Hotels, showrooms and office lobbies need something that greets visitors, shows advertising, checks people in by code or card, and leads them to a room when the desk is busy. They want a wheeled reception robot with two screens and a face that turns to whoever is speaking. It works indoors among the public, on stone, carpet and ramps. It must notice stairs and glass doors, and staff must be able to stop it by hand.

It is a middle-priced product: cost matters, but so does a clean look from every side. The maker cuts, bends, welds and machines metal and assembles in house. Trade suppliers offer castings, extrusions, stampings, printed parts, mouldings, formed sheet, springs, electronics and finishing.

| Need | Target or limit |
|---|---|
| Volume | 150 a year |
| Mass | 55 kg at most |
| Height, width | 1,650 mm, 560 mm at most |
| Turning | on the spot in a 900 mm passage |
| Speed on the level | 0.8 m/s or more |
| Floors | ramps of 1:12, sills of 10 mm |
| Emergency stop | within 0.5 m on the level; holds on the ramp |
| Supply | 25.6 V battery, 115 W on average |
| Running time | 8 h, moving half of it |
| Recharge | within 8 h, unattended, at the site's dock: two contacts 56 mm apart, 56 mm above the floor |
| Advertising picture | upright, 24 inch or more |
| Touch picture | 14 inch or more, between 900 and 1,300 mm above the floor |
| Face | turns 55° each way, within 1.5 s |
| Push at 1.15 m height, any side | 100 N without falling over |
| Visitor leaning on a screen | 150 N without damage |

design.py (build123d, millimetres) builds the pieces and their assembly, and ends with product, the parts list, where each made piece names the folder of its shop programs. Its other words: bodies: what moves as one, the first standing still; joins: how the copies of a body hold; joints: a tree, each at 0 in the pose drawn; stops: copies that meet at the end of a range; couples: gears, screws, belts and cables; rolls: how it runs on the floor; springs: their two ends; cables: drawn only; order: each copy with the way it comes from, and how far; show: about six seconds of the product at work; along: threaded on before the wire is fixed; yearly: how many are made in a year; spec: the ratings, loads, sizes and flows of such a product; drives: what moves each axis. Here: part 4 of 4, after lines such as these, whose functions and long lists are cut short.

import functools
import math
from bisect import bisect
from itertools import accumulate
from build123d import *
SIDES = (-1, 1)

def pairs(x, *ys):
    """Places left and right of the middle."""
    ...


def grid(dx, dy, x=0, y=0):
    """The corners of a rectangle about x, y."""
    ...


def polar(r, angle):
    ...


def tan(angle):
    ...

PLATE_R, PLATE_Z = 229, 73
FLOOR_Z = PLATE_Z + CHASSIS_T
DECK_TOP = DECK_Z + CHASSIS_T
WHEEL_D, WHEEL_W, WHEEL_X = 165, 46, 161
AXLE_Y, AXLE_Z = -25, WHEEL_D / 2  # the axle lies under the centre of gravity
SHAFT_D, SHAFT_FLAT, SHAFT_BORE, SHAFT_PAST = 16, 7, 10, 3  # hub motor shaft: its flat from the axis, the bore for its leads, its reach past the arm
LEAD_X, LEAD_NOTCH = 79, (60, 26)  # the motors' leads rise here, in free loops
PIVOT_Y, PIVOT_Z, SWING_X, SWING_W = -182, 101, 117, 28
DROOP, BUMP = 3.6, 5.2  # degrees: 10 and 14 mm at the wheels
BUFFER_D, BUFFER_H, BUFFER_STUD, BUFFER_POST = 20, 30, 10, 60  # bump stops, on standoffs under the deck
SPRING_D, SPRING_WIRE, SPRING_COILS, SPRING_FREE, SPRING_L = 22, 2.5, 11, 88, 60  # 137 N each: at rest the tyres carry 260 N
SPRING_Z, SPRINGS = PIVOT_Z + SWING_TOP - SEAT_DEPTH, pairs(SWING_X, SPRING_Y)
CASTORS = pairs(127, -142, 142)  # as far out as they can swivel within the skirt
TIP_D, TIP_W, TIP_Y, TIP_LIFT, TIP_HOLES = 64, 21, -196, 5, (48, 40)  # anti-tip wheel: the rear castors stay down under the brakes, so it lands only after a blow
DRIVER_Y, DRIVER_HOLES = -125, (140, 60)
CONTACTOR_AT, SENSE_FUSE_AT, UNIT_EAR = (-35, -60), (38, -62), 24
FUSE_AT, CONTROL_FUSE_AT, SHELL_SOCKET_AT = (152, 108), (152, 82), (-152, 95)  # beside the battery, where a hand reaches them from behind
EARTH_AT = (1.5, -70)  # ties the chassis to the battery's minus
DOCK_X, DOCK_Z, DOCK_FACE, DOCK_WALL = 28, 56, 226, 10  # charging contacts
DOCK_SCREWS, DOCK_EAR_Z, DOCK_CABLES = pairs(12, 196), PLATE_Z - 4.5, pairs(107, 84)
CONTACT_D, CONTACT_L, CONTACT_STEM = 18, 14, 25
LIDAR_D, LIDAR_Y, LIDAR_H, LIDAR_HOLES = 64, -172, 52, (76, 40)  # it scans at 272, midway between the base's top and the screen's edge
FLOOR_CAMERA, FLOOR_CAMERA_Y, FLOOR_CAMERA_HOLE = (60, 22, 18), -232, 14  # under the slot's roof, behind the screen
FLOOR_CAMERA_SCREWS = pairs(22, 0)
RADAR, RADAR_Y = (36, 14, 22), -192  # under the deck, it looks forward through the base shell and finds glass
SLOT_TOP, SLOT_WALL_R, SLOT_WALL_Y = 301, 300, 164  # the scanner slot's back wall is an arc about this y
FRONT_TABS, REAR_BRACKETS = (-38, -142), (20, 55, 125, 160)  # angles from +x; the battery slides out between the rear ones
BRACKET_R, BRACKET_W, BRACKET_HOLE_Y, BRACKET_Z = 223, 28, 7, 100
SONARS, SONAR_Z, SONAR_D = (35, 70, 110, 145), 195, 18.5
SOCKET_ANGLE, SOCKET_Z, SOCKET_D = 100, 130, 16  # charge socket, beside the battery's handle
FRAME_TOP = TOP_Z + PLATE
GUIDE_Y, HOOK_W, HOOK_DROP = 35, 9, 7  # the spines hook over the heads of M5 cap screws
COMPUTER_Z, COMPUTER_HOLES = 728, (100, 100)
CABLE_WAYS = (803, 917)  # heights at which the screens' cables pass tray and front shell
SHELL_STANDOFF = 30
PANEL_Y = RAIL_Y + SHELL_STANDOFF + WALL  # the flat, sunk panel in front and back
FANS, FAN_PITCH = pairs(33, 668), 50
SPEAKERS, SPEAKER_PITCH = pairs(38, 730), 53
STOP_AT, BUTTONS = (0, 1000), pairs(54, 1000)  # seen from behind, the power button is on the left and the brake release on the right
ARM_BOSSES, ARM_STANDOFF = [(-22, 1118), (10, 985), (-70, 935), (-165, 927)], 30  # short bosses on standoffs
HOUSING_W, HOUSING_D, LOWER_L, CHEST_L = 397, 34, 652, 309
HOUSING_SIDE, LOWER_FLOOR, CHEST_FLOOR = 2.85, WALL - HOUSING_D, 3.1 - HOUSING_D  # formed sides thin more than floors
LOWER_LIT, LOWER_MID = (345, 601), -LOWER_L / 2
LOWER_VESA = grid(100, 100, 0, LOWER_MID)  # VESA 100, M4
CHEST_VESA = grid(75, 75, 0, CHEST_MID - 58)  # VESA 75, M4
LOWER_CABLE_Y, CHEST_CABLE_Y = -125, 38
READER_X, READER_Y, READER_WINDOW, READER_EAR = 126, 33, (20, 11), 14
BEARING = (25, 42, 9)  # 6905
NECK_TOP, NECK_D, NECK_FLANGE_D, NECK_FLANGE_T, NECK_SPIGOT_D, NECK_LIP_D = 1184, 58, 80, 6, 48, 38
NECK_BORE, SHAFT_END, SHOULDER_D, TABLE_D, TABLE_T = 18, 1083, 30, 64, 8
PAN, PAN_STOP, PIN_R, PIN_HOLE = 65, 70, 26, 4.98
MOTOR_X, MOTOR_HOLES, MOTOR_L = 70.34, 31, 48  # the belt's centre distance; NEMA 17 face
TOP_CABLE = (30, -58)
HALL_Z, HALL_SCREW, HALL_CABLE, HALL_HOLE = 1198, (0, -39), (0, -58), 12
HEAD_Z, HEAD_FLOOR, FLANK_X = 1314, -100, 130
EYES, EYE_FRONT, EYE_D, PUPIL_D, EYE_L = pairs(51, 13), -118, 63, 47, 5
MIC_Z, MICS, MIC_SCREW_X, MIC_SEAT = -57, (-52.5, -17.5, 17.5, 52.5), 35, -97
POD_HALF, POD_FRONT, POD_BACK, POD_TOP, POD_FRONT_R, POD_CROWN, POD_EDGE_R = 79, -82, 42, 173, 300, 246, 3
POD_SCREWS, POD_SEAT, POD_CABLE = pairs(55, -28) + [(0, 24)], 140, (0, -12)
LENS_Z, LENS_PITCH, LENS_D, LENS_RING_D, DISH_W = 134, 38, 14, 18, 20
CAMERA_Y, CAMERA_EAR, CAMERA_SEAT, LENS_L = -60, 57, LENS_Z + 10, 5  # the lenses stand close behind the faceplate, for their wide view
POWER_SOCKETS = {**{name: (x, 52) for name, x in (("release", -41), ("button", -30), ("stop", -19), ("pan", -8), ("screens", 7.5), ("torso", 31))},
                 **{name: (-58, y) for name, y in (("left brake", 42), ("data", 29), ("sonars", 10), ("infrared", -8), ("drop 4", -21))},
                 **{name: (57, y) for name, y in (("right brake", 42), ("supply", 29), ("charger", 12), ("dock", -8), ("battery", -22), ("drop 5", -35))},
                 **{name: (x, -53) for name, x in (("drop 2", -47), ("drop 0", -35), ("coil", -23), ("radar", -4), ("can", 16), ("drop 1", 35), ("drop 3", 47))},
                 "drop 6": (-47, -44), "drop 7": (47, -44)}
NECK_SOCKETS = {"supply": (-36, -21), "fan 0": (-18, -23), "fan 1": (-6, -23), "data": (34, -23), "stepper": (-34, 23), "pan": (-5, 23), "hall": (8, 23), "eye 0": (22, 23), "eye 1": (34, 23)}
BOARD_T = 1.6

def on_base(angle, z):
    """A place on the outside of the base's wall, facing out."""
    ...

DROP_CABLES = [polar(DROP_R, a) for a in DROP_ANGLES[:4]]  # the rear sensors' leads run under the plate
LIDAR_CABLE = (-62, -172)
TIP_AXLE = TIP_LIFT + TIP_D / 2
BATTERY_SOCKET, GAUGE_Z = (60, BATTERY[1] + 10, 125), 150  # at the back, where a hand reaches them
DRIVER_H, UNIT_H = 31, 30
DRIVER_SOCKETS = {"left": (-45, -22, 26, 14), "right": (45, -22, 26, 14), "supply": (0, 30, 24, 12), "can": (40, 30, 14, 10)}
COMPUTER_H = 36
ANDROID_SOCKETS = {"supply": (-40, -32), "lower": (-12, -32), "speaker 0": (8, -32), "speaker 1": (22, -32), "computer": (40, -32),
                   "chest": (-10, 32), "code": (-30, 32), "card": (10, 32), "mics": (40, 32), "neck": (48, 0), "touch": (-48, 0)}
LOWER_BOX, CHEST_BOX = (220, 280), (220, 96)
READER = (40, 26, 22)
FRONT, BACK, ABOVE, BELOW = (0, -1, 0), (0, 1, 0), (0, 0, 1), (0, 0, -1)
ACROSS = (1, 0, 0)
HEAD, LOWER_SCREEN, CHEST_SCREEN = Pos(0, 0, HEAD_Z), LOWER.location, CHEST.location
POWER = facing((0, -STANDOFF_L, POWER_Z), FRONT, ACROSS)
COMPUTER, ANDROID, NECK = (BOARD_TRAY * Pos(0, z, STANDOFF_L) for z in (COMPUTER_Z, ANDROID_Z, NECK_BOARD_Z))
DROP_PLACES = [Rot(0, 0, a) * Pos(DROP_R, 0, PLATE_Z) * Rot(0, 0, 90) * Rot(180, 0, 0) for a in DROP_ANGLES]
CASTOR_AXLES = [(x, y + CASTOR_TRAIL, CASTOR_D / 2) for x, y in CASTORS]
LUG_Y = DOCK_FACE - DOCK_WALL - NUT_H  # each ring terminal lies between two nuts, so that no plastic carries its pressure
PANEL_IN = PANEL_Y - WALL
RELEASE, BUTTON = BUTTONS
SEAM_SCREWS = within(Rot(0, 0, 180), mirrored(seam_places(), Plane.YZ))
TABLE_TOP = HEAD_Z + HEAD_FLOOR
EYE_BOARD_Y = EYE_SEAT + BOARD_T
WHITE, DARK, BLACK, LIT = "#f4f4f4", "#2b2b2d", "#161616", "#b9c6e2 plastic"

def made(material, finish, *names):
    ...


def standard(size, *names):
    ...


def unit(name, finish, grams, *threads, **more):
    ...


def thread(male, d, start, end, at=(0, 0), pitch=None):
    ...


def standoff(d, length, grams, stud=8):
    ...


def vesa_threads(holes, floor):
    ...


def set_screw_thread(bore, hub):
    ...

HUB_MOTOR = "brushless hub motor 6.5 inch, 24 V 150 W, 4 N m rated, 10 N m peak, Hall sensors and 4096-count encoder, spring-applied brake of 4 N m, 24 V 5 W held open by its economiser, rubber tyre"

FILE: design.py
CASTOR = "swivel castor 50 mm, 73 high, ball race, polyurethane tread, 50 kg"
FIXED_CASTOR = "fixed castor 64 mm, 68 high, polyurethane tread, 50 kg"
NECK_BEARING = "ball bearing 6905-2RS, 25 x 42 x 9"
STEPPER = "stepper motor NEMA 17 x 48, 0.55 N m, 1.5 A, 5 mm shaft with flat"
STOP_BUTTON = "mushroom emergency stop switch for a 22 mm hole, twist release, two NC contacts, 6 A"
POWER_BUTTON = "stainless latching push switch for a 19 mm hole, 36 V 5 A"
RELEASE_BUTTON = "stainless momentary push switch for a 19 mm hole, 36 V 5 A"
CHARGE_SOCKET = "two-pole charging socket for a 16 mm hole, keyed, 7 A"
LOWER_MONITOR = "open-frame LCD monitor 27 inch, 1920 x 1080, 12 V 26 W, VESA 100"
CHEST_MONITOR = "open-frame LCD touch monitor 15.6 inch, 1920 x 1080, 12 V 8 W, VESA 75"

PIECES = {
    **made("ABS", WHITE + " paint", "Front base shell", "Rear base shell", "Base cover", "Front torso shell", "Rear torso shell", "Lower screen housing", "Chest housing", "Service hatch",
           "Shoulder yoke", "Left arm", "Right arm", "Lower head shell", "Upper head shell", "Camera pod"),
    **made("ABS", DARK + " plastic", "Skirt", "Visor"),
    **made("ABS", WHITE + " plastic", "Rim strip", "Seam strip", "Shell lug"),
    **made("PA12", WHITE + " paint", "Ear cap"),
    **made("PA12", DARK + " paint", "Pod faceplate", "Ear ring"),
    **made("PA12", "grey plastic", "Band carrier", "Dock block"),
    **made("PA12", BLACK + " plastic", "Rear skid"),
    **made("acrylic", DARK + " plastic", "Lower bezel", "Chest bezel", "Reader window", "Pupil"),
    **made("acrylic", WHITE + " plastic", "Band plate", "Eye ring"),
    **made("mild steel S235", DARK + " paint", "Frame foot", "Frame post", "Frame top", "Frame rail", "Frame cheek", "Shoulder plate", "Arm socket", "Counterweight"),
    **made("structural steel S355", "zinc steel", "Clamp cap", "Stop ring", "Head frame"),
    **made("steel DC01", "zinc steel", "Battery strap", "Base tray", "Shell bracket", "Shell tab", "Ear plate"),
    **made("aluminium 5052-H32", "aluminium", "Base plate", "Deck", "Battery tray", "Board tray", "Spine shim"),
    **made("aluminium 5052-H32", WHITE + " paint", "Left screen spine", "Right screen spine", "Arm back"),
    **made("aluminium 6061-T6", "aluminium", "Deck post", "Cover standoff", "Arm pillar", "Trailing arm", "Pivot post", "Spring cap", "Neck housing", "Bearing spacer", "Neck shaft"),
    **made("alloy steel 42CrMo4", "blackened steel", "Pivot shaft"),
    **made("spring steel", "blackened steel", "Suspension spring"),
    **made("brass C360", "nickel", "Dock contact"),
    **made("rubber", "black rubber", "Droop ring"),
    **made("FR4", "green", "Power board", "Neck board", "Eye board"),
    **standard("ISO7380 M3x6", "Sensor screw", "Board screw", "Radar screw"),
    **standard("ISO7380 M3x8", "Pan motor screw", "Reader screw", "Speaker screw", "Floor camera screw", "Seam screw"),
    **standard("ISO7380 M3x10", "Lidar screw", "Visor screw", "Ear screw", "Arm shell screw"),
    **standard("ISO7380 M3x16", "Yoke screw"),
    **standard("ISO7380 M4x6", "Driver screw", "Earth screw", "Board tray screw"),
    **standard("ISO7380 M4x8", "Base shell screw"),
    **standard("ISO7380 M4x10", "Bracket screw", "Torso screw", "Dock screw", "Spine screw"),
    **standard("ISO7380 M4x12", "Battery tray screw"),
    **standard("ISO7380 M4x16", "Hatch screw", "Monitor screw"),
    **standard("ISO7380 M5x8", "Castor screw"),
    **standard("ISO7380 M5x12", "Cover screw"),
    **standard("ISO7380 M5x16", "Standoff screw", "Skid screw"),
    **standard("ISO7380 M6x16", "Post screw", "Arm back screw"),
    **standard("ISO4762 M4x10", "Neck screw"),
    **standard("ISO4762 M4x14", "Head screw"),
    **standard("ISO4762 M5x6", "Guide screw"),
    **standard("ISO4762 M6x16", "Frame screw"),
    **standard("ISO4762 M6x25", "Clamp screw"),
    **standard("ISO10642 M4x10", "Lug screw"),
    **standard("ISO10642 M6x20", "Counterweight screw"),
    **standard("ISO4026 M3x4", "Set screw"),
    **standard("ISO4026 M4x5", "Pivot set screw"),
    **standard("ISO4026 M6x8", "Arm screw"),
    **standard("TAPPING 2.2x6.5", "Eye screw"),
    **standard("TAPPING 2.9x9.5", "Home sensor screw", "Band screw", "Camera screw", "Pod screw"),
    **standard("TAPPING 4.8x9.5", "Fan screw"),
    **standard("ISO4032 M3", "Speaker nut"),
    **standard("ISO4032 M6", "Contact nut"),
    **standard("ISO4032 M8", "Rod nut"),
    **standard("ISO7040 M8", "Spring nut"),
    **standard("ROD M8x140", "Spring rod"),
    **standard("CLINCH M4", "Bracket nut"),
    **standard("CLINCH M6", "Deck nut"),
    **standard("STANDOFF M3x8", "Board standoff"),
    **standard("INSERT M3x4", "Seam insert"),
    **standard("INSERT M3x6", "Visor insert", "Arm insert"),
    **standard("INSERT M4x8", "Lug insert"),
    **standard("MAGNET 6x3", "Home magnet"),
    "Torso standoff": standoff(4, SHELL_STANDOFF, 11),
    "Arm standoff": standoff(3, ARM_STANDOFF, 6.5),
    "Bump standoff": standoff(6, BUFFER_POST, 43, BUFFER_STUD),
    "Stop pin": unit("hardened dowel pin 5 m6 x 16, steel, ISO 8734", "ground steel", 2.47, material="hardened steel, 60 HRC"),
    "Cover washer": unit("large washer ISO7093 M5, 15 x 1, zinc steel", "zinc steel", 1.2, material="mild steel"),
    "Contact washer": unit("spring lock washer M6, DIN 127 B, 6.1 x 11.8 x 1.6", "zinc steel", 0.86, material="zinc steel"),
    "Rivet nut": unit("steel rivet nut M4 x 11 for a 6 mm hole in 3 mm plastic", "zinc steel", 1.2, thread(False, 4, -5.5, -10)),
    "Grommet": unit("rubber grommet for a 30 mm hole, 30 x 24, 3 mm panel", "black rubber", 3.5, material="rubber", flexible=True),
    "Tray grommet": unit("rubber grommet for a 30 mm hole, 30 x 24, 1.5 mm panel", "black rubber", 3, material="rubber", flexible=True),
    "Plate grommet": unit("nylon snap-in grommet for a 20 mm hole, 20 x 16, 4 mm panel", "black plastic", 1.3, material="PA6"),
    "Chassis grommet": unit("nylon snap-in grommet for a 20 mm hole, 20 x 16, 6 mm panel", "black plastic", 1.5, material="PA6"),
    "Cable bush": unit("nylon flanged cable bush 16 x 18 x 12, ribbed", "white plastic", 1, material="PA6"),
    "Sensor bush": unit("nylon flanged cable bush 11 x 13 x 5, ribbed", "white plastic", 0.3, material="PA6"),
    "Pivot bush": unit("flanged plain bush 12 x 14 x 12, flange 20, plastic", "dark grey plastic", 0.94, material="filled pa6 with solid lubricant"),
    "Pivot washer": unit("shim ring 12 x 18 x 1, steel, DIN 988", "steel", 1.11, material="steel strip, cold rolled"),
    "Pivot circlip": unit("shaft circlip DIN 471 12 x 1, groove 11.5 x 1.1", "blackened steel", 0.5, material="spring steel", flexible=True),
    "Bump stop": unit("rubber buffer 20 x 30 with M6 x 10 stud", "black rubber", 18, thread(True, 6, 0, -BUFFER_STUD), material="rubber"),
    "Castor plate": unit(CASTOR, "zinc steel", 80),
    "Castor fork": unit(CASTOR, "blackened steel", 95),
    "Castor wheel": unit(CASTOR, BLACK + " plastic", 40),
    "Anti-tip bracket": unit(FIXED_CASTOR, "blackened steel", 110),
    "Anti-tip wheel": unit(FIXED_CASTOR, BLACK + " plastic", 60),
    "Hub motor stator": unit(HUB_MOTOR, "steel", 1250),
    "Hub motor rotor": unit(HUB_MOTOR, "blackened steel", 1100),
    "Hub motor bearing": unit(HUB_MOTOR, "steel", 39),
    "Tyre": unit(HUB_MOTOR, "black rubber", 480, material="rubber"),
    "Neck bearing outer ring": unit(NECK_BEARING, "steel", 28),
    "Neck bearing inner ring": unit(NECK_BEARING, "steel", 14),
    "Circlip": unit("shaft circlip DIN 471 25 x 1.2, groove 23.9 x 1.3", "blackened steel", 1.9, material="spring steel", flexible=True),
    "Neck pulley": unit("timing pulley HTD 3M, 48 teeth, for 9 mm belt, bore 25", "aluminium", 44, set_screw_thread(BEARING[0], 36)),
    "Motor pulley": unit("timing pulley HTD 3M, 16 teeth, for 9 mm belt, bore 5", "aluminium", 7, set_screw_thread(5, 13)),
    "Belt": unit("timing belt HTD 240-3M-9", "black rubber", 5, material="rubber", flexible=True),
    "Pan motor": unit(STEPPER, "blackened steel", 374, *[thread(False, 3, 0, 4.5, at) for at in grid(MOTOR_HOLES, MOTOR_HOLES)]),
    "Pan motor shaft": unit(STEPPER, "steel", 6),
    "Battery": unit("LiFePO4 battery pack 25.6 V 40 Ah with BMS protection, thermistor and CAN fuel gauge, XT90 socket, handle", "#2456a0 plastic", 8300),
    "Battery pad": unit("self-adhesive EPDM sponge strip 20 x 6, 60 long", "black rubber", 1, material="foam"),
    "Main fuse": unit("fuse holder with 30 A 32 V blade fuse", "black plastic", 45),
    "Control fuse": unit("fuse holder with 10 A 32 V blade fuse", "black plastic", 45),
    "Sense fuse": unit("fuse holder with 1 A 32 V blade fuse", "black plastic", 45),
    "Shell socket": unit("through connector block, 8 poles, 10 A, keyed and latching", "black plastic", 30),
    "Contactor": unit("DC contactor 24 V coil, 60 A", "black plastic", 70),
    "Motor driver": unit("two-axis hub motor servo driver 24 V, 15 A rated, 30 A peak, CAN", "black paint", 430),
    "Navigation computer": unit("fanless navigation computer with inertial sensor and 3.3 V serial port, 9 to 36 V 15 W", "dark grey paint", 480),
    "Screen computer": unit("Android board 12 V 8 W with two display outputs, 3.3 V serial port, Wi-Fi, 4G and 2 x 5 W amplifier", "#1c5a34 plastic", 110),
    "Lower monitor": unit(LOWER_MONITOR, "zinc steel", 4000, *vesa_threads(LOWER_VESA, LOWER_FLOOR)),
    "Lower monitor glass": unit(LOWER_MONITOR, LIT, 1500),
    "Chest monitor": unit(CHEST_MONITOR, "zinc steel", 1000, *vesa_threads(CHEST_VESA, CHEST_FLOOR)),
    "Chest monitor glass": unit(CHEST_MONITOR, LIT, 480),
    "Lower bezel tape": unit("double-sided acrylic foam tape 8 x 1, 2 m", "black rubber", 11, material="foam"),
    "Chest bezel tape": unit("double-sided acrylic foam tape 8 x 1, 1.2 m", "black rubber", 6.5, material="foam"),
    "Band tape": unit("double-sided acrylic foam tape 8 x 1, 0.7 m", "black rubber", 4, material="foam"),
    "Lidar": unit("2D lidar scanner 25 m, 5 V 2 W", BLACK + " plastic", 190),
    "Drop sensor": unit("infrared drop sensor 5 V, open collector, low while it sees the floor", "black plastic", 6),
    "Radar": unit("60 GHz radar module, 120 x 80 degrees, 5 m, CAN, 5 V 1 W", "black plastic", 20),
    "Sonar": unit("ultrasonic sensor 5 V, open collector, 1.5 m, push-in for an 18.5 mm hole", "light grey plastic", 12),
    "Infrared receiver": unit("infrared dock receiver 5 V, open collector, 10 mm barrel", "black plastic", 3),
    "Ring terminal": unit("crimp ring terminal M6, 2.5 mm2", "tin", 1.5),
    "Earth terminal": unit("crimp ring terminal M4, 2.5 mm2", "tin", 1.2),
    "Floor camera": unit("USB time-of-flight depth camera, 70 x 45 degrees, 2.5 m, 5 V 2 W", BLACK + " plastic", 30, *[thread(False, 3, 0, -6, at) for at in FLOOR_CAMERA_SCREWS]),
    "Camera": unit("USB depth and face camera, colour and infrared, with projector, 95 x 80 degrees, 4 m, 5 V 2 W", BLACK + " plastic", 55),
    "Microphone array": unit("USB array of four microphones, 5 V", "#1c5a34 plastic", 8),
    "Home sensor": unit("Hall switch 3.3 V, open collector", "black plastic", 2),
    "Code reader": unit("USB bar code reader module 5 V", "black plastic", 25, *[thread(False, 3, 0, 7, at) for at in pairs(READER_EAR, 0)]),
    "Card reader": unit("USB NFC card reader module 5 V", "black plastic", 20, *[thread(False, 3, 0, 7, at) for at in pairs(READER_EAR, 0)]),
    "Speaker": unit("loudspeaker with a square 66 mm frame, 4 ohm, 5 W", "blackened steel", 138),
    "Fan": unit("axial fan 60 x 60 x 15, 12 V 1.2 W, 28 m3/h", "black plastic", 41, material="PBT-GF30"),
    "Stop button body": unit(STOP_BUTTON, "#e8c21a plastic", 14, thread(True, 22, 0, -13, pitch=1.5)),
    "Stop button head": unit(STOP_BUTTON, "#c0281e plastic", 12),
    "Stop button nut": unit(STOP_BUTTON, "black plastic", 2, thread(False, 22, 0, 6, pitch=1.5)),
    "Stop button contacts": unit(STOP_BUTTON, "black plastic", 26),
    "Power button": unit(POWER_BUTTON, "steel", 18, thread(True, 19, 0, -14, pitch=1)),
    "Power button nut": unit(POWER_BUTTON, "steel", 3, thread(False, 19, 0, 3, pitch=1)),
    "Release button": unit(RELEASE_BUTTON, "steel", 18, thread(True, 19, 0, -14, pitch=1)),
    "Release button nut": unit(RELEASE_BUTTON, "steel", 3, thread(False, 19, 0, 3, pitch=1)),
    "Charge socket": unit(CHARGE_SOCKET, "nickel", 9, thread(True, SOCKET_D, 0, 9, pitch=1)),
    "Charge socket nut": unit(CHARGE_SOCKET, "nickel", 1.5, thread(False, SOCKET_D, 0, 2, pitch=1)),
}
PIECES["Dock contact"]["threads"] = [thread(True, 6, -2, -CONTACT_STEM)]


def each(name, last, first=1):
    return [f"{name}-{k}" for k in range(first, last + 1)]


def one(*names):
    return [f"{name}-1" for name in names]


# ---- What moves
WHEELS = list(zip((1, 2), ("left", "right"), SIDES))
BODIES = {
    "chassis": one("Base plate"),
    **{f"{hand} trailing arm": [f"Trailing arm-{k}", *each("Pivot bush", 2 * k, 2 * k - 1), f"Clamp cap-{k}", *each("Clamp screw", 2 * k, 2 * k - 1), f"Hub motor stator-{k}"] for k, hand, _ in WHEELS},
    **{f"{hand} wheel": [f"Hub motor rotor-{k}", f"Tyre-{k}", *each("Hub motor bearing", 2 * k, 2 * k - 1)] for k, hand, _ in WHEELS},
    **{f"castor fork {k}": [f"Castor fork-{k}"] for k in range(1, 5)},
    **{f"castor wheel {k}": [f"Castor wheel-{k}"] for k in range(1, 5)},
    "anti-tip wheel": one("Anti-tip wheel"),
    "pan rotor": [*one("Pan motor shaft", "Motor pulley"), "Set screw-2"],
    "head": [*one("Neck shaft", "Stop pin", "Home magnet", "Circlip", "Neck pulley", "Set screw", "Lower head shell", "Head frame", "Visor", "Microphone array", "Upper head shell", "Camera pod", "Pod faceplate", "Camera"), "Plate grommet-2",
             *[copy for name in ("Neck bearing inner ring", "Cable bush", "Eye ring", "Pupil", "Eye board", "Camera screw", "Ear ring", "Ear plate", "Ear cap") for copy in each(name, 2)],
             *each("Head screw", 4), *each("Visor insert", 4), *each("Visor screw", 4), *each("Eye screw", 6), *each("Pod screw", 3), *each("Ear screw", 8)],
}


def joint(name, kind, on, moves, at, axis, **more):
    return {"name": name, "type": kind, "on": on, "moves": moves, "at": at, "axis": axis, **more}


JOINTS = [
    *[joint(f"{hand} suspension", "hinge", "chassis", f"{hand} trailing arm", (side * SWING_X, PIVOT_Y, PIVOT_Z), ACROSS, range=(-DROOP, BUMP)) for _, hand, side in WHEELS],
    *[joint(f"{hand} wheel", "hinge", f"{hand} trailing arm", f"{hand} wheel", (side * WHEEL_X, AXLE_Y, AXLE_Z), ACROSS) for _, hand, side in WHEELS],
    *[joint(f"castor swivel {k}", "hinge", "chassis", f"castor fork {k}", (x, y, PLATE_Z - 10), ABOVE) for k, (x, y) in enumerate(CASTORS, 1)],
    *[joint(f"castor wheel {k}", "hinge", f"castor fork {k}", f"castor wheel {k}", at, ACROSS) for k, at in enumerate(CASTOR_AXLES, 1)],
    joint("anti-tip wheel", "hinge", "chassis", "anti-tip wheel", (0, TIP_Y, TIP_AXLE), ACROSS),
    joint("head pan", "hinge", "chassis", "head", (0, 0, NECK_TOP), ABOVE, range=(-PAN, PAN)),
    joint("pan rotor", "hinge", "chassis", "pan rotor", (MOTOR_X, 0, FRAME_TOP), ABOVE),
]


def joined(how, firsts, seconds):
    """Pairs off two lists of copies; a list of one serves all."""
    count = max(len(firsts), len(seconds))
    return [[a, b, how] for a, b in zip(firsts * (count // len(firsts)), seconds * (count // len(seconds)))]


LEFT_POSTS, RIGHT_POSTS = each("Frame post", 2), each("Frame post", 4, 3)
FRONT_POSTS, REAR_POSTS = zip(LEFT_POSTS, RIGHT_POSTS)
# Screws into metal take a medium thread locker, which is not listed as glue
JOINS = [
    *joined("weld", each("Frame post", 4), one("Frame foot")),
    *joined("weld", each("Frame post", 4), one("Frame top")),
    *[[rail, post, "weld"] for rail, posts in zip(each("Frame rail", 6), [FRONT_POSTS] * 2 + [REAR_POSTS] * 2 + [FRONT_POSTS] * 2) for post in posts],
    *[[plate, post, "weld"] for k, posts in ((1, LEFT_POSTS), (2, RIGHT_POSTS)) for plate in (*each("Frame cheek", 2 * k, 2 * k - 1), f"Shoulder plate-{k}") for post in posts],
    *joined("weld", each("Arm socket", 2), one("Shoulder plate")),
    *joined("weld", each("Arm socket", 4, 3), ["Shoulder plate-2"]),
    *joined("press", each("Bracket nut", 4), each("Shell bracket", 4)),
    *joined("press", each("Sensor bush", 4), one("Base plate")),
    *joined("press", each("Deck nut", 6), one("Deck")),

    *joined("press", each("Board standoff", 4), one("Base tray")),
    *joined("press", each("Board standoff", 16, 5), one("Board tray")),
    *joined("press", each("Pivot bush", 2), one("Trailing arm")),
    *joined("press", each("Pivot bush", 4, 3), ["Trailing arm-2"]),
    *joined("snap", each("Chassis grommet", 3) + each("Plate grommet", 2), one("Base plate", "Base plate", "Deck", "Frame top", "Head frame")),
    *joined("snap", each("Sonar", 4), one("Rear base shell")),
    *joined("press", each("Visor insert", 4), one("Visor")),  # all inserts are melted in hot, and held by their knurls
    *joined("press", each("Arm insert", 4), one("Left arm")),
    *joined("press", each("Arm insert", 8, 5), one("Right arm")),
    *joined("press", each("Seam insert", 2), one("Seam strip")),
    *joined("press", each("Seam insert", 4, 3), ["Seam strip-2"]),
    *joined("press", each("Lug insert", 2), each("Shell lug", 2)),
    *joined("press", each("Neck bearing outer ring", 2), one("Neck housing")),  # a push fit, H7, between the housing's lip and the yoke
    *joined("press", each("Neck bearing inner ring", 2), one("Neck shaft")),  # a push fit, h6, between shoulder and circlip
    *joined("press", [*each("Cable bush", 2), "Stop pin-1"], one("Neck shaft")),
    *joined("press", each("Stop pin", 3, 2), one("Stop ring")),
    *joined("crimp", each("Rivet nut", 4), one("Rear torso shell")),  # they bulge behind the shell as they are set
    *joined("snap", each("Ear cap", 2), each("Ear ring", 2)),
    *joined("glue", each("Droop ring", 2), one("Base plate")),
    *joined("glue", each("Shell lug", 2), one("Front base shell")),
    *joined("glue", each("Seam strip", 2), one("Front torso shell")),
    *joined("glue", each("Rim strip", 2), one("Base cover")),
    *joined("glue", each("Eye ring", 2), one("Visor")),
    *joined("glue", each("Pupil", 2), each("Eye ring", 2)),
    *joined("glue", one("Infrared receiver", "Home magnet"), one("Dock block", "Neck shaft")),
    *joined("glue", one("Battery pad"), one("Battery strap")),
    *joined("glue", one("Lower bezel tape"), one("Lower monitor", "Lower bezel")),
    *joined("glue", one("Chest bezel tape"), one("Chest monitor", "Chest bezel")),
    *joined("glue", one("Band tape"), one("Band carrier", "Band plate")),
    *joined("glue", one("Reader window", "Pod faceplate"), one("Band carrier", "Camera pod")),  # by thin transfer tape
]


# ---- Order of assembly
def put(names, way=None, travel=None, **more):
    names = [names] if isinstance(names, str) else names
    return {"put": names, **({"from": tuple(way), "travel": travel} if way else {}), **more}


def group(name, *steps):
    return {"group": name, "steps": list(steps)}


def out_of(place, sign=1):
    return tuple(Plane(place).z_dir * sign)


LOWER_OUT, LOWER_IN, CHEST_OUT, CHEST_IN = (out_of(screen, sign) for screen in (LOWER_SCREEN, CHEST_SCREEN) for sign in (1, -1))
LEFT, RIGHT = (-1, 0, 0), ACROSS


def axle_end(k, side):
    way = (side, 0, 0)
    return [put(f"Pivot post-{k}", way, 60),
            put(f"@trailing arm {k}", way, 50),
            put(f"Pivot washer-{k}", way, 20),
            put(f"Pivot circlip-{k}", way, 20),
            put(f"Pivot set screw-{k}", FRONT, 20),  # tightened with a feeler between post and bush, which sets the arm's end play
            put([f"Hub motor stator-{k}", f"Hub motor rotor-{k}", f"Tyre-{k}", *each("Hub motor bearing", 2 * k, 2 * k - 1)], way, 50),
            put(f"Clamp cap-{k}", BELOW, 80),
            put(each("Clamp screw", 2 * k, 2 * k - 1), BELOW, 90)]


def arm_unit(k, hand, side):
    way, inward = (side, 0, 0), (-side, 0, 0)
    return [group(f"{hand} arm shell", put(f"{hand.capitalize()} arm-1"), put(each("Arm insert", 4 * k, 4 * k - 3), inward, 45), put(each("Arm standoff", 4 * k, 4 * k - 3), inward, 45)),
            group(f"{hand} arm", put(f"Arm back-{k}"), put(each("Arm pillar", 2 * k, 2 * k - 1), inward, 20), put(each("Arm back screw", 2 * k, 2 * k - 1), way, 25),
                  put(f"@{hand} arm shell", way, 20), put(each("Arm shell screw", 4 * k, 4 * k - 3), inward, 100)),
            put(f"@{hand} arm", way, 170),
            put(each("Arm screw", 2 * k, 2 * k - 1), BACK, 290)]


ORDER = [
    put("Base plate-1"),
    put(each("Chassis grommet", 2) + each("Sensor bush", 4), ABOVE, 60),
    put(each("Deck post", 6), ABOVE, 20),
    put(each("Post screw", 6), BELOW, 30),
    *[put([f"Castor plate-{k}", f"Castor fork-{k}", f"Castor wheel-{k}"], BELOW, 20) for k in range(1, 5)],
    put(one("Anti-tip bracket", "Anti-tip wheel"), BELOW, 20),
    put(each("Castor screw", 20), BELOW, 90),
    put([*each("Drop sensor", 8), "Dock block-1"], BELOW, 90),
    put(each("Sensor screw", 16) + each("Dock screw", 2), BELOW, 90),
    put("Skirt-1", ABOVE, 210),
    put(["Infrared receiver-1", *each("Dock contact", 2)], BACK, 40),
    *[put(copies, FRONT, 25) for copies in (each("Contact nut", 2), each("Ring terminal", 2), each("Contact washer", 2), each("Contact nut", 4, 3))],
    put("Counterweight-1", BELOW, 90),
    put(each("Counterweight screw", 4) + each("Shell tab", 2), ABOVE, 170),
    put("Rear skid-1", BELOW, 40),
    put(each("Skid screw", 2), BELOW, 50),
    *[step for k, a in enumerate(REAR_BRACKETS, 1) for step in (
        group(f"bracket {k}", put(f"Shell bracket-{k}"), put(f"Bracket nut-{k}", out_of(on_base(a, BRACKET_Z), -1), 40)), put(f"@bracket {k}", ABOVE, 160))],
    put(each("Bracket screw", 12), ABOVE, 160),
    put("Battery tray-1", ABOVE, 160),
    group("base tray", put("Base tray-1"), put(each("Board standoff", 4), BACK, 15)),
    put("@base tray", ABOVE, 160),
    put(each("Battery tray screw", 2), ABOVE, 160),
    put("Power board-1", FRONT, 260),
    put(each("Board screw", 4), FRONT, 260),
    put(each("Droop ring", 2), ABOVE, 160),
    *[group(f"trailing arm {k}", put(f"Trailing arm-{k}"), put(f"Pivot bush-{2 * k - 1}", LEFT, 20), put(f"Pivot bush-{2 * k}", RIGHT, 20)) for k, _, _ in WHEELS],
    group("swing axle", put("Pivot shaft-1"), *[step for k, _, side in WHEELS for step in axle_end(k, side)]),
    put("@swing axle", ABOVE, 240),
    put(each("Post screw", 8, 7), BELOW, 90),
    put(each("Spring rod", 2), ABOVE, 170),
    put(each("Rod nut", 2), BELOW, 90),
    put(each("Suspension spring", 2), ABOVE, 120),
    put(each("Spring cap", 2), ABOVE, 60),
    put(each("Spring nut", 2), ABOVE, 60),  # each starts on its rod with the spring still free, and is run down until its cap lies 95 above the plate
    put(one("Motor driver", "Contactor", "Main fuse", "Control fuse", "Sense fuse", "Shell socket", "Earth terminal"), ABOVE, 160),
    put([*each("Driver screw", 14), "Earth screw-1"], ABOVE, 160),
    group("deck", put("Deck-1"), put(each("Deck nut", 6), BELOW, 60), put(["Chassis grommet-3", *each("Cover standoff", 4)], ABOVE, 20), put(each("Standoff screw", 4), BELOW, 25),
          put([*each("Bump standoff", 2), "Radar-1"], BELOW, 20), put(each("Bump stop", 2) + each("Radar screw", 2), BELOW, 100)),
    put("@deck", ABOVE, 110),
    put(each("Post screw", 16, 9), ABOVE, 60),
    put("Lidar-1", ABOVE, 50),
    put(each("Lidar screw", 4), ABOVE, 90),
    group("frame", put("Frame foot-1"), put(each("Frame post", 4), ABOVE, 20), put("Frame top-1", ABOVE, 20),
          put(each("Frame rail", 2), FRONT, 20), put(each("Frame rail", 6, 3), BACK, 20),
          put([*each("Frame cheek", 2), "Shoulder plate-1"], LEFT, 20), put([*each("Frame cheek", 4, 3), "Shoulder plate-2"], RIGHT, 20),
          put(each("Arm socket", 2) + each("Guide screw", 2), LEFT, 30), put(each("Arm socket", 4, 3) + each("Guide screw", 4, 3), RIGHT, 30)),
    put("@frame", ABOVE, 90),
    put("Plate grommet-1", ABOVE, 60),
    put(each("Frame screw", 4), path=[(0, 0, 100), (0, 300, 0)]),
    put(each("Frame screw", 6, 5), path=[(0, 0, 100), (300, 0, 0)]),
    group("cover", put("Base cover-1"), put("Floor camera-1", BELOW, 50), put(each("Floor camera screw", 2), ABOVE, 70), put(each("Rim strip", 2), ABOVE, 30)),
    put("@cover", ABOVE, 870),
    put(each("Cover washer", 4), ABOVE, 120),
    put(each("Cover screw", 4), ABOVE, 120),
    group("neck", put("Neck housing-1"), put(one("Neck bearing outer ring", "Neck bearing inner ring"), ABOVE, 70), put("Bearing spacer-1", ABOVE, 60),
          put(["Neck bearing outer ring-2", "Neck bearing inner ring-2"], ABOVE, 20)),
    put("@neck", ABOVE, 20),
    put(each("Neck screw", 4), ABOVE, 80),
    put(one("Pan motor", "Pan motor shaft"), ABOVE, 90),
    put(each("Pan motor screw", 4), path=[(0, 0, -12), (250, 0, 0)]),
    put("Shoulder yoke-1", ABOVE, 60),
    group("stop ring", put("Stop ring-1"), put(each("Stop pin", 3, 2), ABOVE, 20)),
    put("@stop ring", ABOVE, 40),
    put([*each("Yoke screw", 4), "Home sensor-1"], ABOVE, 60),
    put("Home sensor screw-1", ABOVE, 30),
    group("neck shaft", put("Neck shaft-1"), put(["Stop pin-1", "Cable bush-2"], ABOVE, 25), put(one("Home magnet", "Cable bush"), BELOW, 130)),
    put("@neck shaft", ABOVE, 140),
    put("Circlip-1", BELOW, 40),
    group("belt drive", put(one("Neck pulley", "Motor pulley")), put("Belt-1", in_place="wound")),  # an endless belt, laid round both pulleys while they are loose
    put("@belt drive", path=[(0, 0, -110), (-35, 0, 0), (0, 280, 0)]),  # on to both shafts at once; the motor is then drawn tight in its slots
    put(each("Set screw", 2), LEFT, 10),
    put(each("Torso standoff", 4), FRONT, 20),
    put(each("Torso standoff", 8, 5), BACK, 20),
    *[group(f"seam strip {k}", put(f"Seam strip-{k}"), *[put(f"Seam insert-{n}", out_of(SEAM_SCREWS[n - 1]), 15) for n in (2 * k - 1, 2 * k)]) for k in (1, 2)],
    group("front shell", put("Front torso shell-1"), put("@seam strip 1", path=[(10, 0, 0), (0, 40, 0)]), put("@seam strip 2", path=[(-10, 0, 0), (0, 40, 0)]),
          put(each("Speaker", 2), BACK, 130), put(each("Speaker screw", 8), FRONT, 150), put(each("Speaker nut", 8), BACK, 130),
          put(each("Grommet", 2), FRONT, 150)),
    put("@front shell", FRONT, 270),
    put(each("Torso screw", 4), FRONT, 150),
    *[step for k, hand, side in WHEELS for step in arm_unit(k, hand, side)],
    group("chest", put("Chest housing-1"), put("Grommet-4", CHEST_OUT, 60), put(one("Code reader", "Card reader", "Chest monitor", "Chest monitor glass"), CHEST_OUT, 50),
          put(each("Reader screw", 4), CHEST_IN, 20), put("Band carrier-1", CHEST_OUT, 50), put(each("Band screw", 6), CHEST_IN, 20),
          *[put(copy, CHEST_OUT, 20) for copy in one("Chest bezel tape", "Chest bezel", "Band tape", "Band plate", "Reader window")]),
    group("screens", put("Lower screen housing-1"), put("Grommet-3", LOWER_OUT, 60), put(one("Lower monitor", "Lower monitor glass"), LOWER_OUT, 50),
          put("Lower bezel tape-1", LOWER_OUT, 20), put("Lower bezel-1", LOWER_OUT, 20),
          put(one("Left screen spine", "Right screen spine"), LOWER_IN, 60), put(each("Monitor screw", 4), LOWER_IN, 30),
          put("@chest", CHEST_OUT, 120), put(each("Monitor screw", 8, 5), CHEST_IN, 30)),
    put("@screens", path=[(0, 0, HOOK_DROP), (0, -330, 0)]),
    put(each("Spine shim", 4), BACK, 250),
    put(each("Spine screw", 4), LEFT, 160),
    put(each("Spine screw", 8, 5), RIGHT, 160),
    group("board tray", put("Board tray-1"), put(each("Board standoff", 16, 5), FRONT, 15), put(each("Tray grommet", 2), BACK, 20),
          put(one("Navigation computer", "Screen computer", "Neck board"), BACK, 20), put(each("Board screw", 16, 5), BACK, 60)),
    put("@board tray", BACK, 320),
    put(each("Board tray screw", 4), BACK, 320),
    put("Lower head shell-1", ABOVE, 20),
    group("face", put("Visor-1"), put(each("Visor insert", 4) + each("Eye ring", 2), BACK, 50), put(each("Pupil", 2), FRONT, 10), put([*each("Eye board", 2), "Microphone array-1"], BACK, 40),
          put(each("Eye screw", 6), BACK, 40), put("Head frame-1", BACK, 20), put("Plate grommet-2", BACK, 120), put(each("Visor screw", 4), BACK, 120)),
    put("@face", ABOVE, 120),
    put(each("Head screw", 4), ABOVE, 200),
    group("pod", put("Camera pod-1"), put("Camera-1", path=[(0, 2, 0), (0, 0, -80)]), put(each("Camera screw", 2), BELOW, 80), put("Pod faceplate-1", FRONT, 20)),
    group("crown", put("Upper head shell-1"), put("@pod", ABOVE, 70), put(each("Pod screw", 3), BELOW, 160)),
    *[step for k, _, side in WHEELS for step in (put(f"Ear plate-{k}", ABOVE, 140), put(f"Ear ring-{k}", (side, 0, 0), 20), put(each("Ear screw", 4 * k - 1, 4 * k - 3)[::2], (side, 0, 0), 20))],
    put("@crown", ABOVE, 100),
    *[step for k, _, side in WHEELS for step in (put(each("Ear screw", 4 * k, 4 * k - 2)[::2], (side, 0, 0), 20), put(f"Ear cap-{k}", (side, 0, 0), 25))],
    group("front base", put("Front base shell-1"), *[put(f"Shell lug-{k}", out_of(on_base(a, BRACKET_Z), -1), 30) for k, a in enumerate(FRONT_TABS, 1)], put(each("Lug insert", 2), BELOW, 20)),
    put("@front base", FRONT, 310),
    put(each("Lug screw", 2), BELOW, 90),
    put("Battery-1", BACK, 280),
    group("strap", put("Battery strap-1"), put("Battery pad-1", BELOW, 20)),
    put("@strap", BACK, 160),
    put(each("Battery tray screw", 4, 3), path=[(0, 0, 30), (0, 80, 0)]),
    group("rear base", put("Rear base shell-1"), *[put(f"Sonar-{k}", out_of(on_base(a, SONAR_Z)), 30) for k, a in enumerate(SONARS, 1)],
          put("Charge socket-1", out_of(on_base(SOCKET_ANGLE, SOCKET_Z), -1), 20), put("Charge socket nut-1", out_of(on_base(SOCKET_ANGLE, SOCKET_Z)), 20)),
    put("@rear base", BACK, 270),
    *[put(f"Base shell screw-{k}", out_of(on_base(a, BRACKET_Z)), 20) for k, a in enumerate(REAR_BRACKETS, 1)],
    group("rear shell", put("Rear torso shell-1"), put(each("Rivet nut", 4), BACK, 150), put(each("Fan", 2), FRONT, 130), put(each("Fan screw", 8), BACK, 150),
          put(one("Stop button body", "Stop button head", "Power button", "Release button"), BACK, 170), put(one("Stop button nut", "Power button nut", "Release button nut"), FRONT, 130),
          put("Stop button contacts-1", FRONT, 130)),
    put("@rear shell", BACK, 270),
    put([*each("Torso screw", 8, 5), "Service hatch-1"], BACK, 150),
    put(each("Hatch screw", 4), BACK, 150),
    *[put(f"Seam screw-{k}", out_of(place), 20) for k, place in enumerate(SEAM_SCREWS, 1)],
]


# ---- Cables
def cable(d, colour, *corners):
    """Runs through its corners, rounded to four diameters where there is room. A body's name holds for the corners after it."""
    body, bodies, points = "chassis", [], []
    for corner in corners:
        if isinstance(corner, str):
            body = corner
        else:
            bodies.append(body)
            points.append(Vector(corner))
    legs = [b - a for a, b in zip(points, points[1:])]
    wants = [0, *(4 * d * tan(a.get_angle(b) / 2) for a, b in zip(legs, legs[1:])), 0]
    fits = [min(1, 0.98 * leg.length / max(a + b, 1)) for leg, a, b in zip(legs, wants, wants[1:])]
    through = [(bodies[0], points[0], legs[0])]
    for k in range(1, len(legs)):
        back = wants[k] * min(fits[k - 1], fits[k])
        ends = [(-back, legs[k - 1]), (back, legs[k])] if back > 0.5 else [(0, legs[k])]
        through += [(bodies[k], points[k] + leg.normalized() * along, leg) for along, leg in ends]
    through.append((bodies[-1], points[-1], legs[-1]))
    return {"d": d, "finish": colour + " rubber", "through": [[body, [round(v, 2) for v in at], [round(v, 4) for v in way.normalized()]] for body, at, way in through]}


def twin(*corners):
    """Both cores of a light two-core lead."""
    return [cable(1.6, colour, *[c if isinstance(c, str) else Vector(c) + Vector(dx, 0, dx) for c in corners]) for colour, dx in (("red", 0.7), ("black", -0.7))]


def at(place, *point):
    return (place * Pos(*point)).position


def plug(place, spot, height, rise, shift=0):
    """The two corners of a cable that leaves a socket squarely."""
    return [at(place, spot[0] + shift, spot[1], z) for z in (height, height + rise)]


def power_plug(name, rise, shift=0):
    return plug(POWER, POWER_SOCKETS[name], BOARD_T + 2, rise, shift)


def neck_plug(name, rise):
    return plug(NECK, NECK_SOCKETS[name], BOARD_T + 2, rise)


def android_plug(name, rise):
    return plug(ANDROID, ANDROID_SOCKETS[name], BOARD_T + 6, rise)


def computer_plug(x, y):
    return plug(COMPUTER, (x, y), COMPUTER_H + 6, 21)


def driver_plug(name, rise, shift=0):
    return plug(Pos(0, DRIVER_Y, FLOOR_Z), DRIVER_SOCKETS[name], DRIVER_H + 6, rise, shift)


def stud(unit_at, x, y, rise):
    return plug(Pos(*unit_at, FLOOR_Z), (x, y), UNIT_H + 6, rise)


def from_battery(z, end):
    """Out of a socket in its back, and forward along its right side."""
    x, y, _ = BATTERY_SOCKET
    return [(x, y, z), (x, y + 16, z), (LANE, y + 16, z), (LANE, end, z)]


def from_hub(hand, side, dy, x):
    """Out of the shaft's inner end, and up in a free loop that takes the suspension's travel."""
    y = AXLE_Y + dy
    return [f"{hand} trailing arm", (side * (SWING_X - SWING_W / 2 - SHAFT_PAST), y, AXLE_Z), (side * x, y, AXLE_Z), (side * x, y - 34, AXLE_Z + 48), "chassis"]


def to_shell_socket(angle, r, z, k):
    """Round the inside of the rear base shell, and in a slack loop to its plug; k counts the leads of that bundle."""
    count = math.ceil((LOOP_ANGLE - angle) / 20)
    x, y, drop = SHELL_SOCKET_AT[0] - 9, SHELL_SOCKET_AT[1] - 8 + 4 * k, 168 - 5 * k
    return [*[(*polar(r, angle + (LOOP_ANGLE - angle) * n / count), z) for n in range(count + 1)], (5 * k - 232, 0, z), (5 * k - 232, 0, drop), (-200, y, drop), (x, y, drop), (x, y, FLOOR_Z + UNIT_H + 6)]


def sonar_plug(k):
    return plug(on_base(SONARS[k], SONAR_Z), (0, 0), -16, -10)


def drop_plug(k, rise):
    return plug(Pos(0, 0, PLATE_Z), DROP_CABLES[k], 0, rise)[::-1]


def under_plate(side, dx, dy, z, low):
    """Along the battery's side, and down through the base plate."""
    x, y = side * (DOCK_CABLES[1][0] + dx), DOCK_CABLES[1][1] + dy
    return [(side * LANE, -26, z), (side * LANE, y - 30, z), (x, y, z), (x, y, low)]


def to_rear(side, dx, dy, z, low):
    """And on, back beside the counterweight."""
    return [*under_plate(side, dx, dy, z, low), (side * UNDER_LANE, DOCK_CABLES[1][1] + dy + 12, low)]


def into_rear_sensor(side, k):
    return [at(DROP_PLACES[k], -side * along, -2, 7) for along in (24, 9)]


def to_screen(x, dz, way, screen, y, depth):
    """Through the grommets of tray, front shell and housing."""
    z = CABLE_WAYS[way] + dz
    return [(x, -17, z), (x, -PANEL_Y - 15, z), at(screen, x, y + dz, -HOUSING_D - 26), at(screen, x, y + dz, -depth)]


def to_lower_monitor(x, dz):
    return [*to_screen(x, dz, 0, LOWER_SCREEN, LOWER_CABLE_Y, 21), at(LOWER_SCREEN, 4 * x, LOWER_MID + LOWER_BOX[1] / 2, -21)]


def to_chest_monitor(x, dz):
    return [*to_screen(x, dz, 1, CHEST_SCREEN, CHEST_CABLE_Y, 21), at(CHEST_SCREEN, 4 * x, CHEST_VESA[0][1] + 37.5 - CHEST_BOX[1] / 2, -21)]


def up_the_neck(x, y):
    """Free to twist along the whole bore."""
    return [(x, y, SHAFT_END - 30), (x, y, SHAFT_END), "head", (x, y, TABLE_TOP + 5)]


LANE, UNDER_LANE, RISER = 96.5, 80, 560  # beside the battery; beside the counterweight; the height to which the harness rises straight
TERMINAL_Y, CROSS_LANE, LOOP_ANGLE = LUG_Y - 2.6, 189, 160
XT90_Z = BATTERY_SOCKET[2]

# Supply rails
#   25.6 V traction: battery with its own protection, 30 A fuse, contactor, motor driver (15 A rated, 30 A peak), both hub motors with their Hall sensors and encoders.
#     Through a 1 A fuse beside the contactor, the power board reads its output and precharges the driver, for a second at most. A live output with both off is a welded contact.
#   25.6 V control, 4.5 A, from the 30 A fuse through a 10 A fuse and the power button: the power board's converters, the navigation computer and the neck board's logic.
#   25.6 V stop loop, 1 A of those, through the stop button's two contacts in series: the contactor's coil, the pan motor's driver and, by a relay, both brakes (0.2 A each, 0.8 A as they open).
#     Without it all three drives are dead and the brakes close: 8 N m stop the robot from 1 m/s in 0.31 m, and hold it on 9 degrees. While the release button is held, the battery opens them.
#   12 V, 4 A of the power board's 5 A: screen computer with the speakers, and both monitors by leads of their own.
#   5 V, 1 A from the power board: its controller, four sonars, eight drop sensors with an input each, the radar and the dock receiver. CAN goes to the motor driver, the radar and the battery's fuel gauge.
#   5 V by USB: lidar, floor camera and head camera from the navigation computer, which passes the faces on; microphones, touch panel and both readers from the screen computer.
#   Neck board: pan motor (1.5 A a phase, in microsteps), 3.3 V for its controller, serial link and home sensor, and 12 V, 0.4 A for both fans and both eye boards.
#   29.2 V, 7 A charging: socket and dock contacts each through an ideal diode, then both fuses to the battery, also when the robot is off or flat. The controller reads both inlets.
#     While the dock charges it, the controller has both computers shut down by the serial link, and switches them and both monitors off until the battery is full or the dock's voltage is gone.
#   The robot takes 93 W standing, and 136 W with wheels and head moving. Moving half the time, it runs 8 hours on nine tenths of the battery's 1024 Wh.
# Driving
#   It drives with its head forward: the head camera sees tables, counters and tapes up to the robot's own height, the radar glass. A jolt or a rise in the motors' current stops it.
#   1 m/s on the level, braking at 0.8 m/s2; 0.3 m/s and 0.3 m/s2 on ramps, which it takes up to 5 degrees by its inertial sensor. Sills of 10 mm are taken forward, at a creep.
#   It never turns faster than 0.59 rad/s, which is 0.2 m/s at the screen's corners. Lidar, cameras and sonars all watch its way.
#   0.2 m/s in reverse, with anything within 1 m in its way, or if either depth camera fails: it then stops in 31 mm, within the drop sensors' warning. A dead or unplugged sensor reads as a drop.
# Most leads have several cores in one sheath; their plugs, the torso's service loops and the ties that hold them to posts and trays are left off
CABLES = [
    cable(3.6, "red", *from_battery(XT90_Z + 5.5, 150), (135, 135, 145), *stud(FUSE_AT, 12, 0, 30)[::-1]),
    cable(3.6, "red", *stud(FUSE_AT, -12, 4, 42), (LANE, 75, 157), (LANE, CONTACTOR_AT[1] - 4, 157), *stud(CONTACTOR_AT, -11, -4, 42)[::-1]),
    cable(3.6, "red", *stud(CONTACTOR_AT, 11, -7, 25), *driver_plug("supply", 24, -6)[::-1]),
    cable(3.6, "red", *stud(CONTACTOR_AT, 11, -2, 16), *stud(SENSE_FUSE_AT, -12, 0, 16)[::-1]),
    cable(3.6, "black", *from_battery(XT90_Z - 5.5, -62), (60, -85, 150), *driver_plug("supply", 34, 9)[::-1]),
    cable(2.5, "green", *from_battery(GAUGE_Z, 130), (LANE, 95, 133), (LANE, -26, 133), *power_plug("battery", 14)[::-1]),
    cable(2.5, "green", (EARTH_AT[0], EARTH_AT[1] + 19, FLOOR_Z + 2.6), (EARTH_AT[0], -40, FLOOR_Z + 2.6), (EARTH_AT[0], -40, 184), *power_plug("supply", 28, -3.5)[::-1]),
    cable(3, "red", *stud(FUSE_AT, -12, -4, 14), *stud(CONTROL_FUSE_AT, -12, 0, 14)[::-1]),
    cable(3, "red", *stud(CONTROL_FUSE_AT, 12, 0, 69), (LANE, 55, 184), (LANE, -26, 184), *power_plug("supply", 14, 3.5)[::-1]),
    cable(3, "black", *driver_plug("supply", 68, 4), *power_plug("supply", 48)[::-1]),
    *[cable(6, "black", *from_hub(hand, side, -1.5, LEAD_X), (side * LEAD_X, -110, 190), *driver_plug(hand, 74)[::-1]) for _, hand, side in WHEELS],
    *[cable(2.5, "orange", *from_hub(hand, side, 3.2, LEAD_X - 6), (side * (LEAD_X - 6), -75, 197), *power_plug(f"{hand} brake", 20)[::-1]) for _, hand, side in WHEELS],
    *twin(*power_plug("coil", 20, -1.5), (-25, -32, 146), *stud(CONTACTOR_AT, 0, 9, 31)[::-1]),
    cable(1.6, "orange", *power_plug("coil", 14, 2.5), (-21, -26, 140), *stud(SENSE_FUSE_AT, 12, 0, 25)[::-1]),
    cable(3, "green", *power_plug("radar", 24), (POWER_SOCKETS["radar"][0], -36, 210), (POWER_SOCKETS["radar"][0], RADAR_Y + RADAR[1] / 2, 210)),
    cable(2.5, "green", *power_plug("can", 32), (16, -44, 162), *driver_plug("can", 46)[::-1]),
    cable(2.5, "grey", *power_plug("infrared", 14), *to_rear(-1, 2, -2, 147, 56), (-UNDER_LANE, CROSS_LANE + 3, 59), (0, CROSS_LANE + 3, DOCK_Z + 3), (0, DOCK_FACE - 14, DOCK_Z)),
    *[cable(3, colour, *power_plug("dock", rise, 2 * side), *to_rear(1, 3, -2 * side, z, low), (UNDER_LANE, CROSS_LANE, low), (side * 56, CROSS_LANE, low), (side * 56, TERMINAL_Y, DOCK_Z),
            (side * (DOCK_X + 19), TERMINAL_Y, DOCK_Z)) for colour, side, rise, z, low in (("red", 1, 14, 143, DOCK_Z), ("black", -1, 19, 148, 50))],
    *[cable(2.5, "grey", *power_plug(f"drop {k}", 14), *to_rear(side, -3, 3, 115, 61), (side * UNDER_LANE, 172, 64), *into_rear_sensor(side, k)) for side, k in zip(SIDES, (4, 5))],
    *[cable(2.5, "grey", *power_plug(f"drop {k}", 14), *under_plate(side, -1, -5, 111, 62), *into_rear_sensor(side, k)) for side, k in zip(SIDES, (6, 7))],
    cable(4, "red", *power_plug("charger", 30), (-60, -42, 174), (-LANE, -34, 174), (-LANE, 60, 174), *stud(SHELL_SOCKET_AT, 9, 6, 59)[::-1]),
    cable(4, "grey", *power_plug("sonars", 14), (-LANE, -26, 165), (-LANE, 50, 160), *stud(SHELL_SOCKET_AT, 9, -6, 45)[::-1]),
    cable(4, "red", *plug(on_base(SOCKET_ANGLE, SOCKET_Z), (0, 0), -11.2, -14), *to_shell_socket(SOCKET_ANGLE + 20, 226, 180, 4)),
    *[cable(2.5, "grey", *sonar_plug(k), *to_shell_socket(a + 10, 226, 213 - 3.5 * k, k)) for k, a in enumerate(SONARS)],
    *[cable(2.5, "grey", *power_plug(f"drop {k}", 24), (side * 68.5, -42, 102), (side * 68.5, -140, 102), (side * 68.5, -168, 90), *drop_plug(k, 17)) for side, k in zip(SIDES, (0, 1))],
    *[cable(2.5, "grey", *power_plug(f"drop {k}", 16), (side * 68.5, -36, 108), (side * 68.5, -122, 140), (side * 202, -122, 140), *drop_plug(k, 28)) for side, k in zip(SIDES, (2, 3))],
    cable(4, "red", *power_plug("torso", 20, -6), (25, -32, RISER), (25, 24, RISER + 60), *computer_plug(-30, -46)[::-1]),
    cable(4, "red", *power_plug("torso", 20), (31, -32, RISER), (40, 26, RISER + 60), *android_plug("supply", 64)[::-1]),
    cable(4, "red", *power_plug("torso", 20, 6), (37, -32, RISER), (48, 26, RISER + 60), (48, 26, 900), *neck_plug("supply", 60)[::-1]),
    cable(3.5, "red", *power_plug("screens", 20, -3), (4.5, -32, RISER), (9, 27, RISER + 60), (9, 27, CABLE_WAYS[0]), *to_lower_monitor(6, 3)),
    cable(3.5, "red", *power_plug("screens", 20, 3), (10.5, -32, RISER), (15, 27, RISER + 60), (15, 27, CABLE_WAYS[1] + 5), *to_chest_monitor(6, 5)),
    cable(3.5, "orange", *power_plug("pan", 20), (-8, -32, RISER), (-10, 34, RISER + 60), (-10, 34, 900), *neck_plug("pan", 76)[::-1]),
    *twin(*power_plug("stop", 16), (-19, -28, RISER - 20), (-19, 45, RISER + 40), (-5, 45, STOP_AT[1]), (-5, PANEL_Y - 47, STOP_AT[1])),
    *[core for name, (x, z), y in (("button", BUTTON, 52), ("release", RELEASE, 58))
      for core in twin(*power_plug(name, 16), (POWER_SOCKETS[name][0], -28, RISER - 40), (POWER_SOCKETS[name][0], y, RISER + 20), (x, y, z), (x, PANEL_Y - 30, z))],
    cable(4, "blue", *power_plug("data", 24), (-35, -36, 200), (-35, -36, RISER), (-34, 18, RISER + 60), *computer_plug(30, -46)[::-1]),
    cable(4, "blue", (0, FLOOR_CAMERA_Y, SLOT_TOP - 6), (0, FLOOR_CAMERA_Y, 330), (-2, -40, 330), (-2, -40, RISER), (-2, 30, RISER + 60), (0, 30, COMPUTER_Z + 46), computer_plug(0, 46)[0]),
    cable(4, "blue", (-31, LIDAR_Y, DECK_TOP + 19), (*LIDAR_CABLE, DECK_TOP + 19), (*LIDAR_CABLE, 204), (-26, -38, 204), (-26, -38, RISER), (-6, 18, RISER + 60), *computer_plug(0, -46)[::-1]),
    cable(4, "blue", *computer_plug(30, 46), *android_plug("computer", 55)[::-1]),
    cable(4.5, "black", *android_plug("lower", 21), *to_lower_monitor(0.5, -1)),
    *[core for k, ((x, height), z) in enumerate(zip(SPEAKERS, (CABLE_WAYS[0] + 2.5, CABLE_WAYS[0] - 2.5)))
      for core in twin(*android_plug(f"speaker {k}", 16), (-6, -22, z), (-6, -68, z), (x, -68, height), (x, 33 - PANEL_IN, height))],
    cable(4.5, "black", *android_plug("chest", 21), *to_chest_monitor(0, 5)),
    cable(3, "blue", *android_plug("touch", 36), (48, 0, CABLE_WAYS[1] + 12), (-6, 0, CABLE_WAYS[1] + 12), *to_chest_monitor(-6, 5)),
    *[cable(3, "blue", *android_plug(name, 21), *to_screen(4 * side, -4, 1, CHEST_SCREEN, CHEST_CABLE_Y, 20), at(CHEST_SCREEN, side * 62, 28, -20), at(CHEST_SCREEN, side * (READER_X - READER[0] / 2), READER_Y, -20))
      for name, side in (("code", 1), ("card", -1))],
    cable(3, "blue", *android_plug("neck", 18), (-56, -20, 900), *neck_plug("data", 22)[::-1]),
    cable(4, "blue", *computer_plug(-30, 46), (22, 18, 1000), *up_the_neck(-3.5, 3.5), (-3.5, 3.5, HEAD_Z - 50), (*POD_CABLE, HEAD_Z + 70), (*POD_CABLE, HEAD_Z + LENS_Z), (0, CAMERA_Y + 11, HEAD_Z + LENS_Z)),
    cable(3, "blue", *android_plug("mics", 34), (-40, -4, 1010), *up_the_neck(-3.5, -3.5), (-3.5, -3.5, HEAD_Z + MIC_Z), (0, MIC_SEAT + 7, HEAD_Z + MIC_Z)),
    *[core for k, ((x, z), y) in enumerate(zip(EYES, (3.5, -3.5)))
      for core in twin(*neck_plug(f"eye {k}", 28), *up_the_neck(3.5, y), (3.5, y, HEAD_Z - 35), (x, -55, HEAD_Z + z), (x, EYE_BOARD_Y + 2, HEAD_Z + z))],
    cable(4, "black", *neck_plug("stepper", 22), (32, -20, 1040), (32, TOP_CABLE[1], 1075), (32, TOP_CABLE[1], 1153), (MOTOR_X, -52, 1153), (MOTOR_X, -26, FRAME_TOP + MOTOR_L - 5)),
    cable(2.5, "grey", *neck_plug("hall", 14), (-8, -28, 1030), (28, TOP_CABLE[1], 1070), (28, TOP_CABLE[1], 1130), (*HALL_CABLE, 1150), (*HALL_CABLE, HALL_Z + 1.5), (0, HALL_SCREW[1] - 7, HALL_Z + 1.5)),
    *[core for k, (x, z) in enumerate(FANS[::-1]) for core in twin(*neck_plug(f"fan {k}", 104), (x, 80, z), (x, PANEL_IN - 14.5, z))],
]

product = {
    "name": "Two-screen reception robot",
    "yearly": 150,
    "pieces": PIECES,
    "bodies": BODIES,
    "joins": JOINS,
    "joints": JOINTS,
    "stops": [{"joint": f"{hand} suspension", "at": at, "between": [f"Trailing arm-{k}", f"{stop}-{k}"]} for k, hand, _ in WHEELS for at, stop in ((-DROOP, "Droop ring"), (BUMP, "Bump stop"))],
    "couples": [{"follows": "pan rotor", "drive": "head pan", "between": one("Motor pulley", "Neck pulley"), "belt": "Belt-1"}],
    "springs": [{"copy": f"Suspension spring-{k}", "from": [f"{hand} trailing arm", (x, y, SPRING_Z)], "to": ["chassis", (x, y, SPRING_Z + SPRING_L)]} for (k, hand, _), (x, y) in zip(WHEELS, SPRINGS)],
    "drives": [*[{"joint": f"{hand} wheel", "by": [f"Hub motor stator-{k}", f"Hub motor rotor-{k}"], "rated": 4, "peak": 10, "speed": 696, "brake": True} for k, hand, _ in WHEELS],
               {"joint": "head pan", "by": one("Pan motor", "Pan motor shaft"), "rated": 0.8, "peak": 1.15, "speed": 60}],
    "rolls": {"along": FRONT, "wheels": [*[[f"{hand} wheel", f"Tyre-{k}"] for k, hand, _ in WHEELS], *[[f"castor wheel {k}", f"Castor wheel-{k}"] for k in range(1, 5)]]},
    "cables": CABLES,
    "order": ORDER,
    "show": [{"move": {"roll": 600}, "seconds": 2.2}, {"light": True, "move": {"head pan": 55}, "seconds": 1}, {"move": {"head pan": -55}, "seconds": 1.9}, {"move": {"head pan": 0}, "seconds": 1}],
    "spec": {"size": [None, None, HEAD_Z + POD_TOP], "grams": 55000,
             "volts": 25.6, "watts": 115, "run_hours": 8},
}
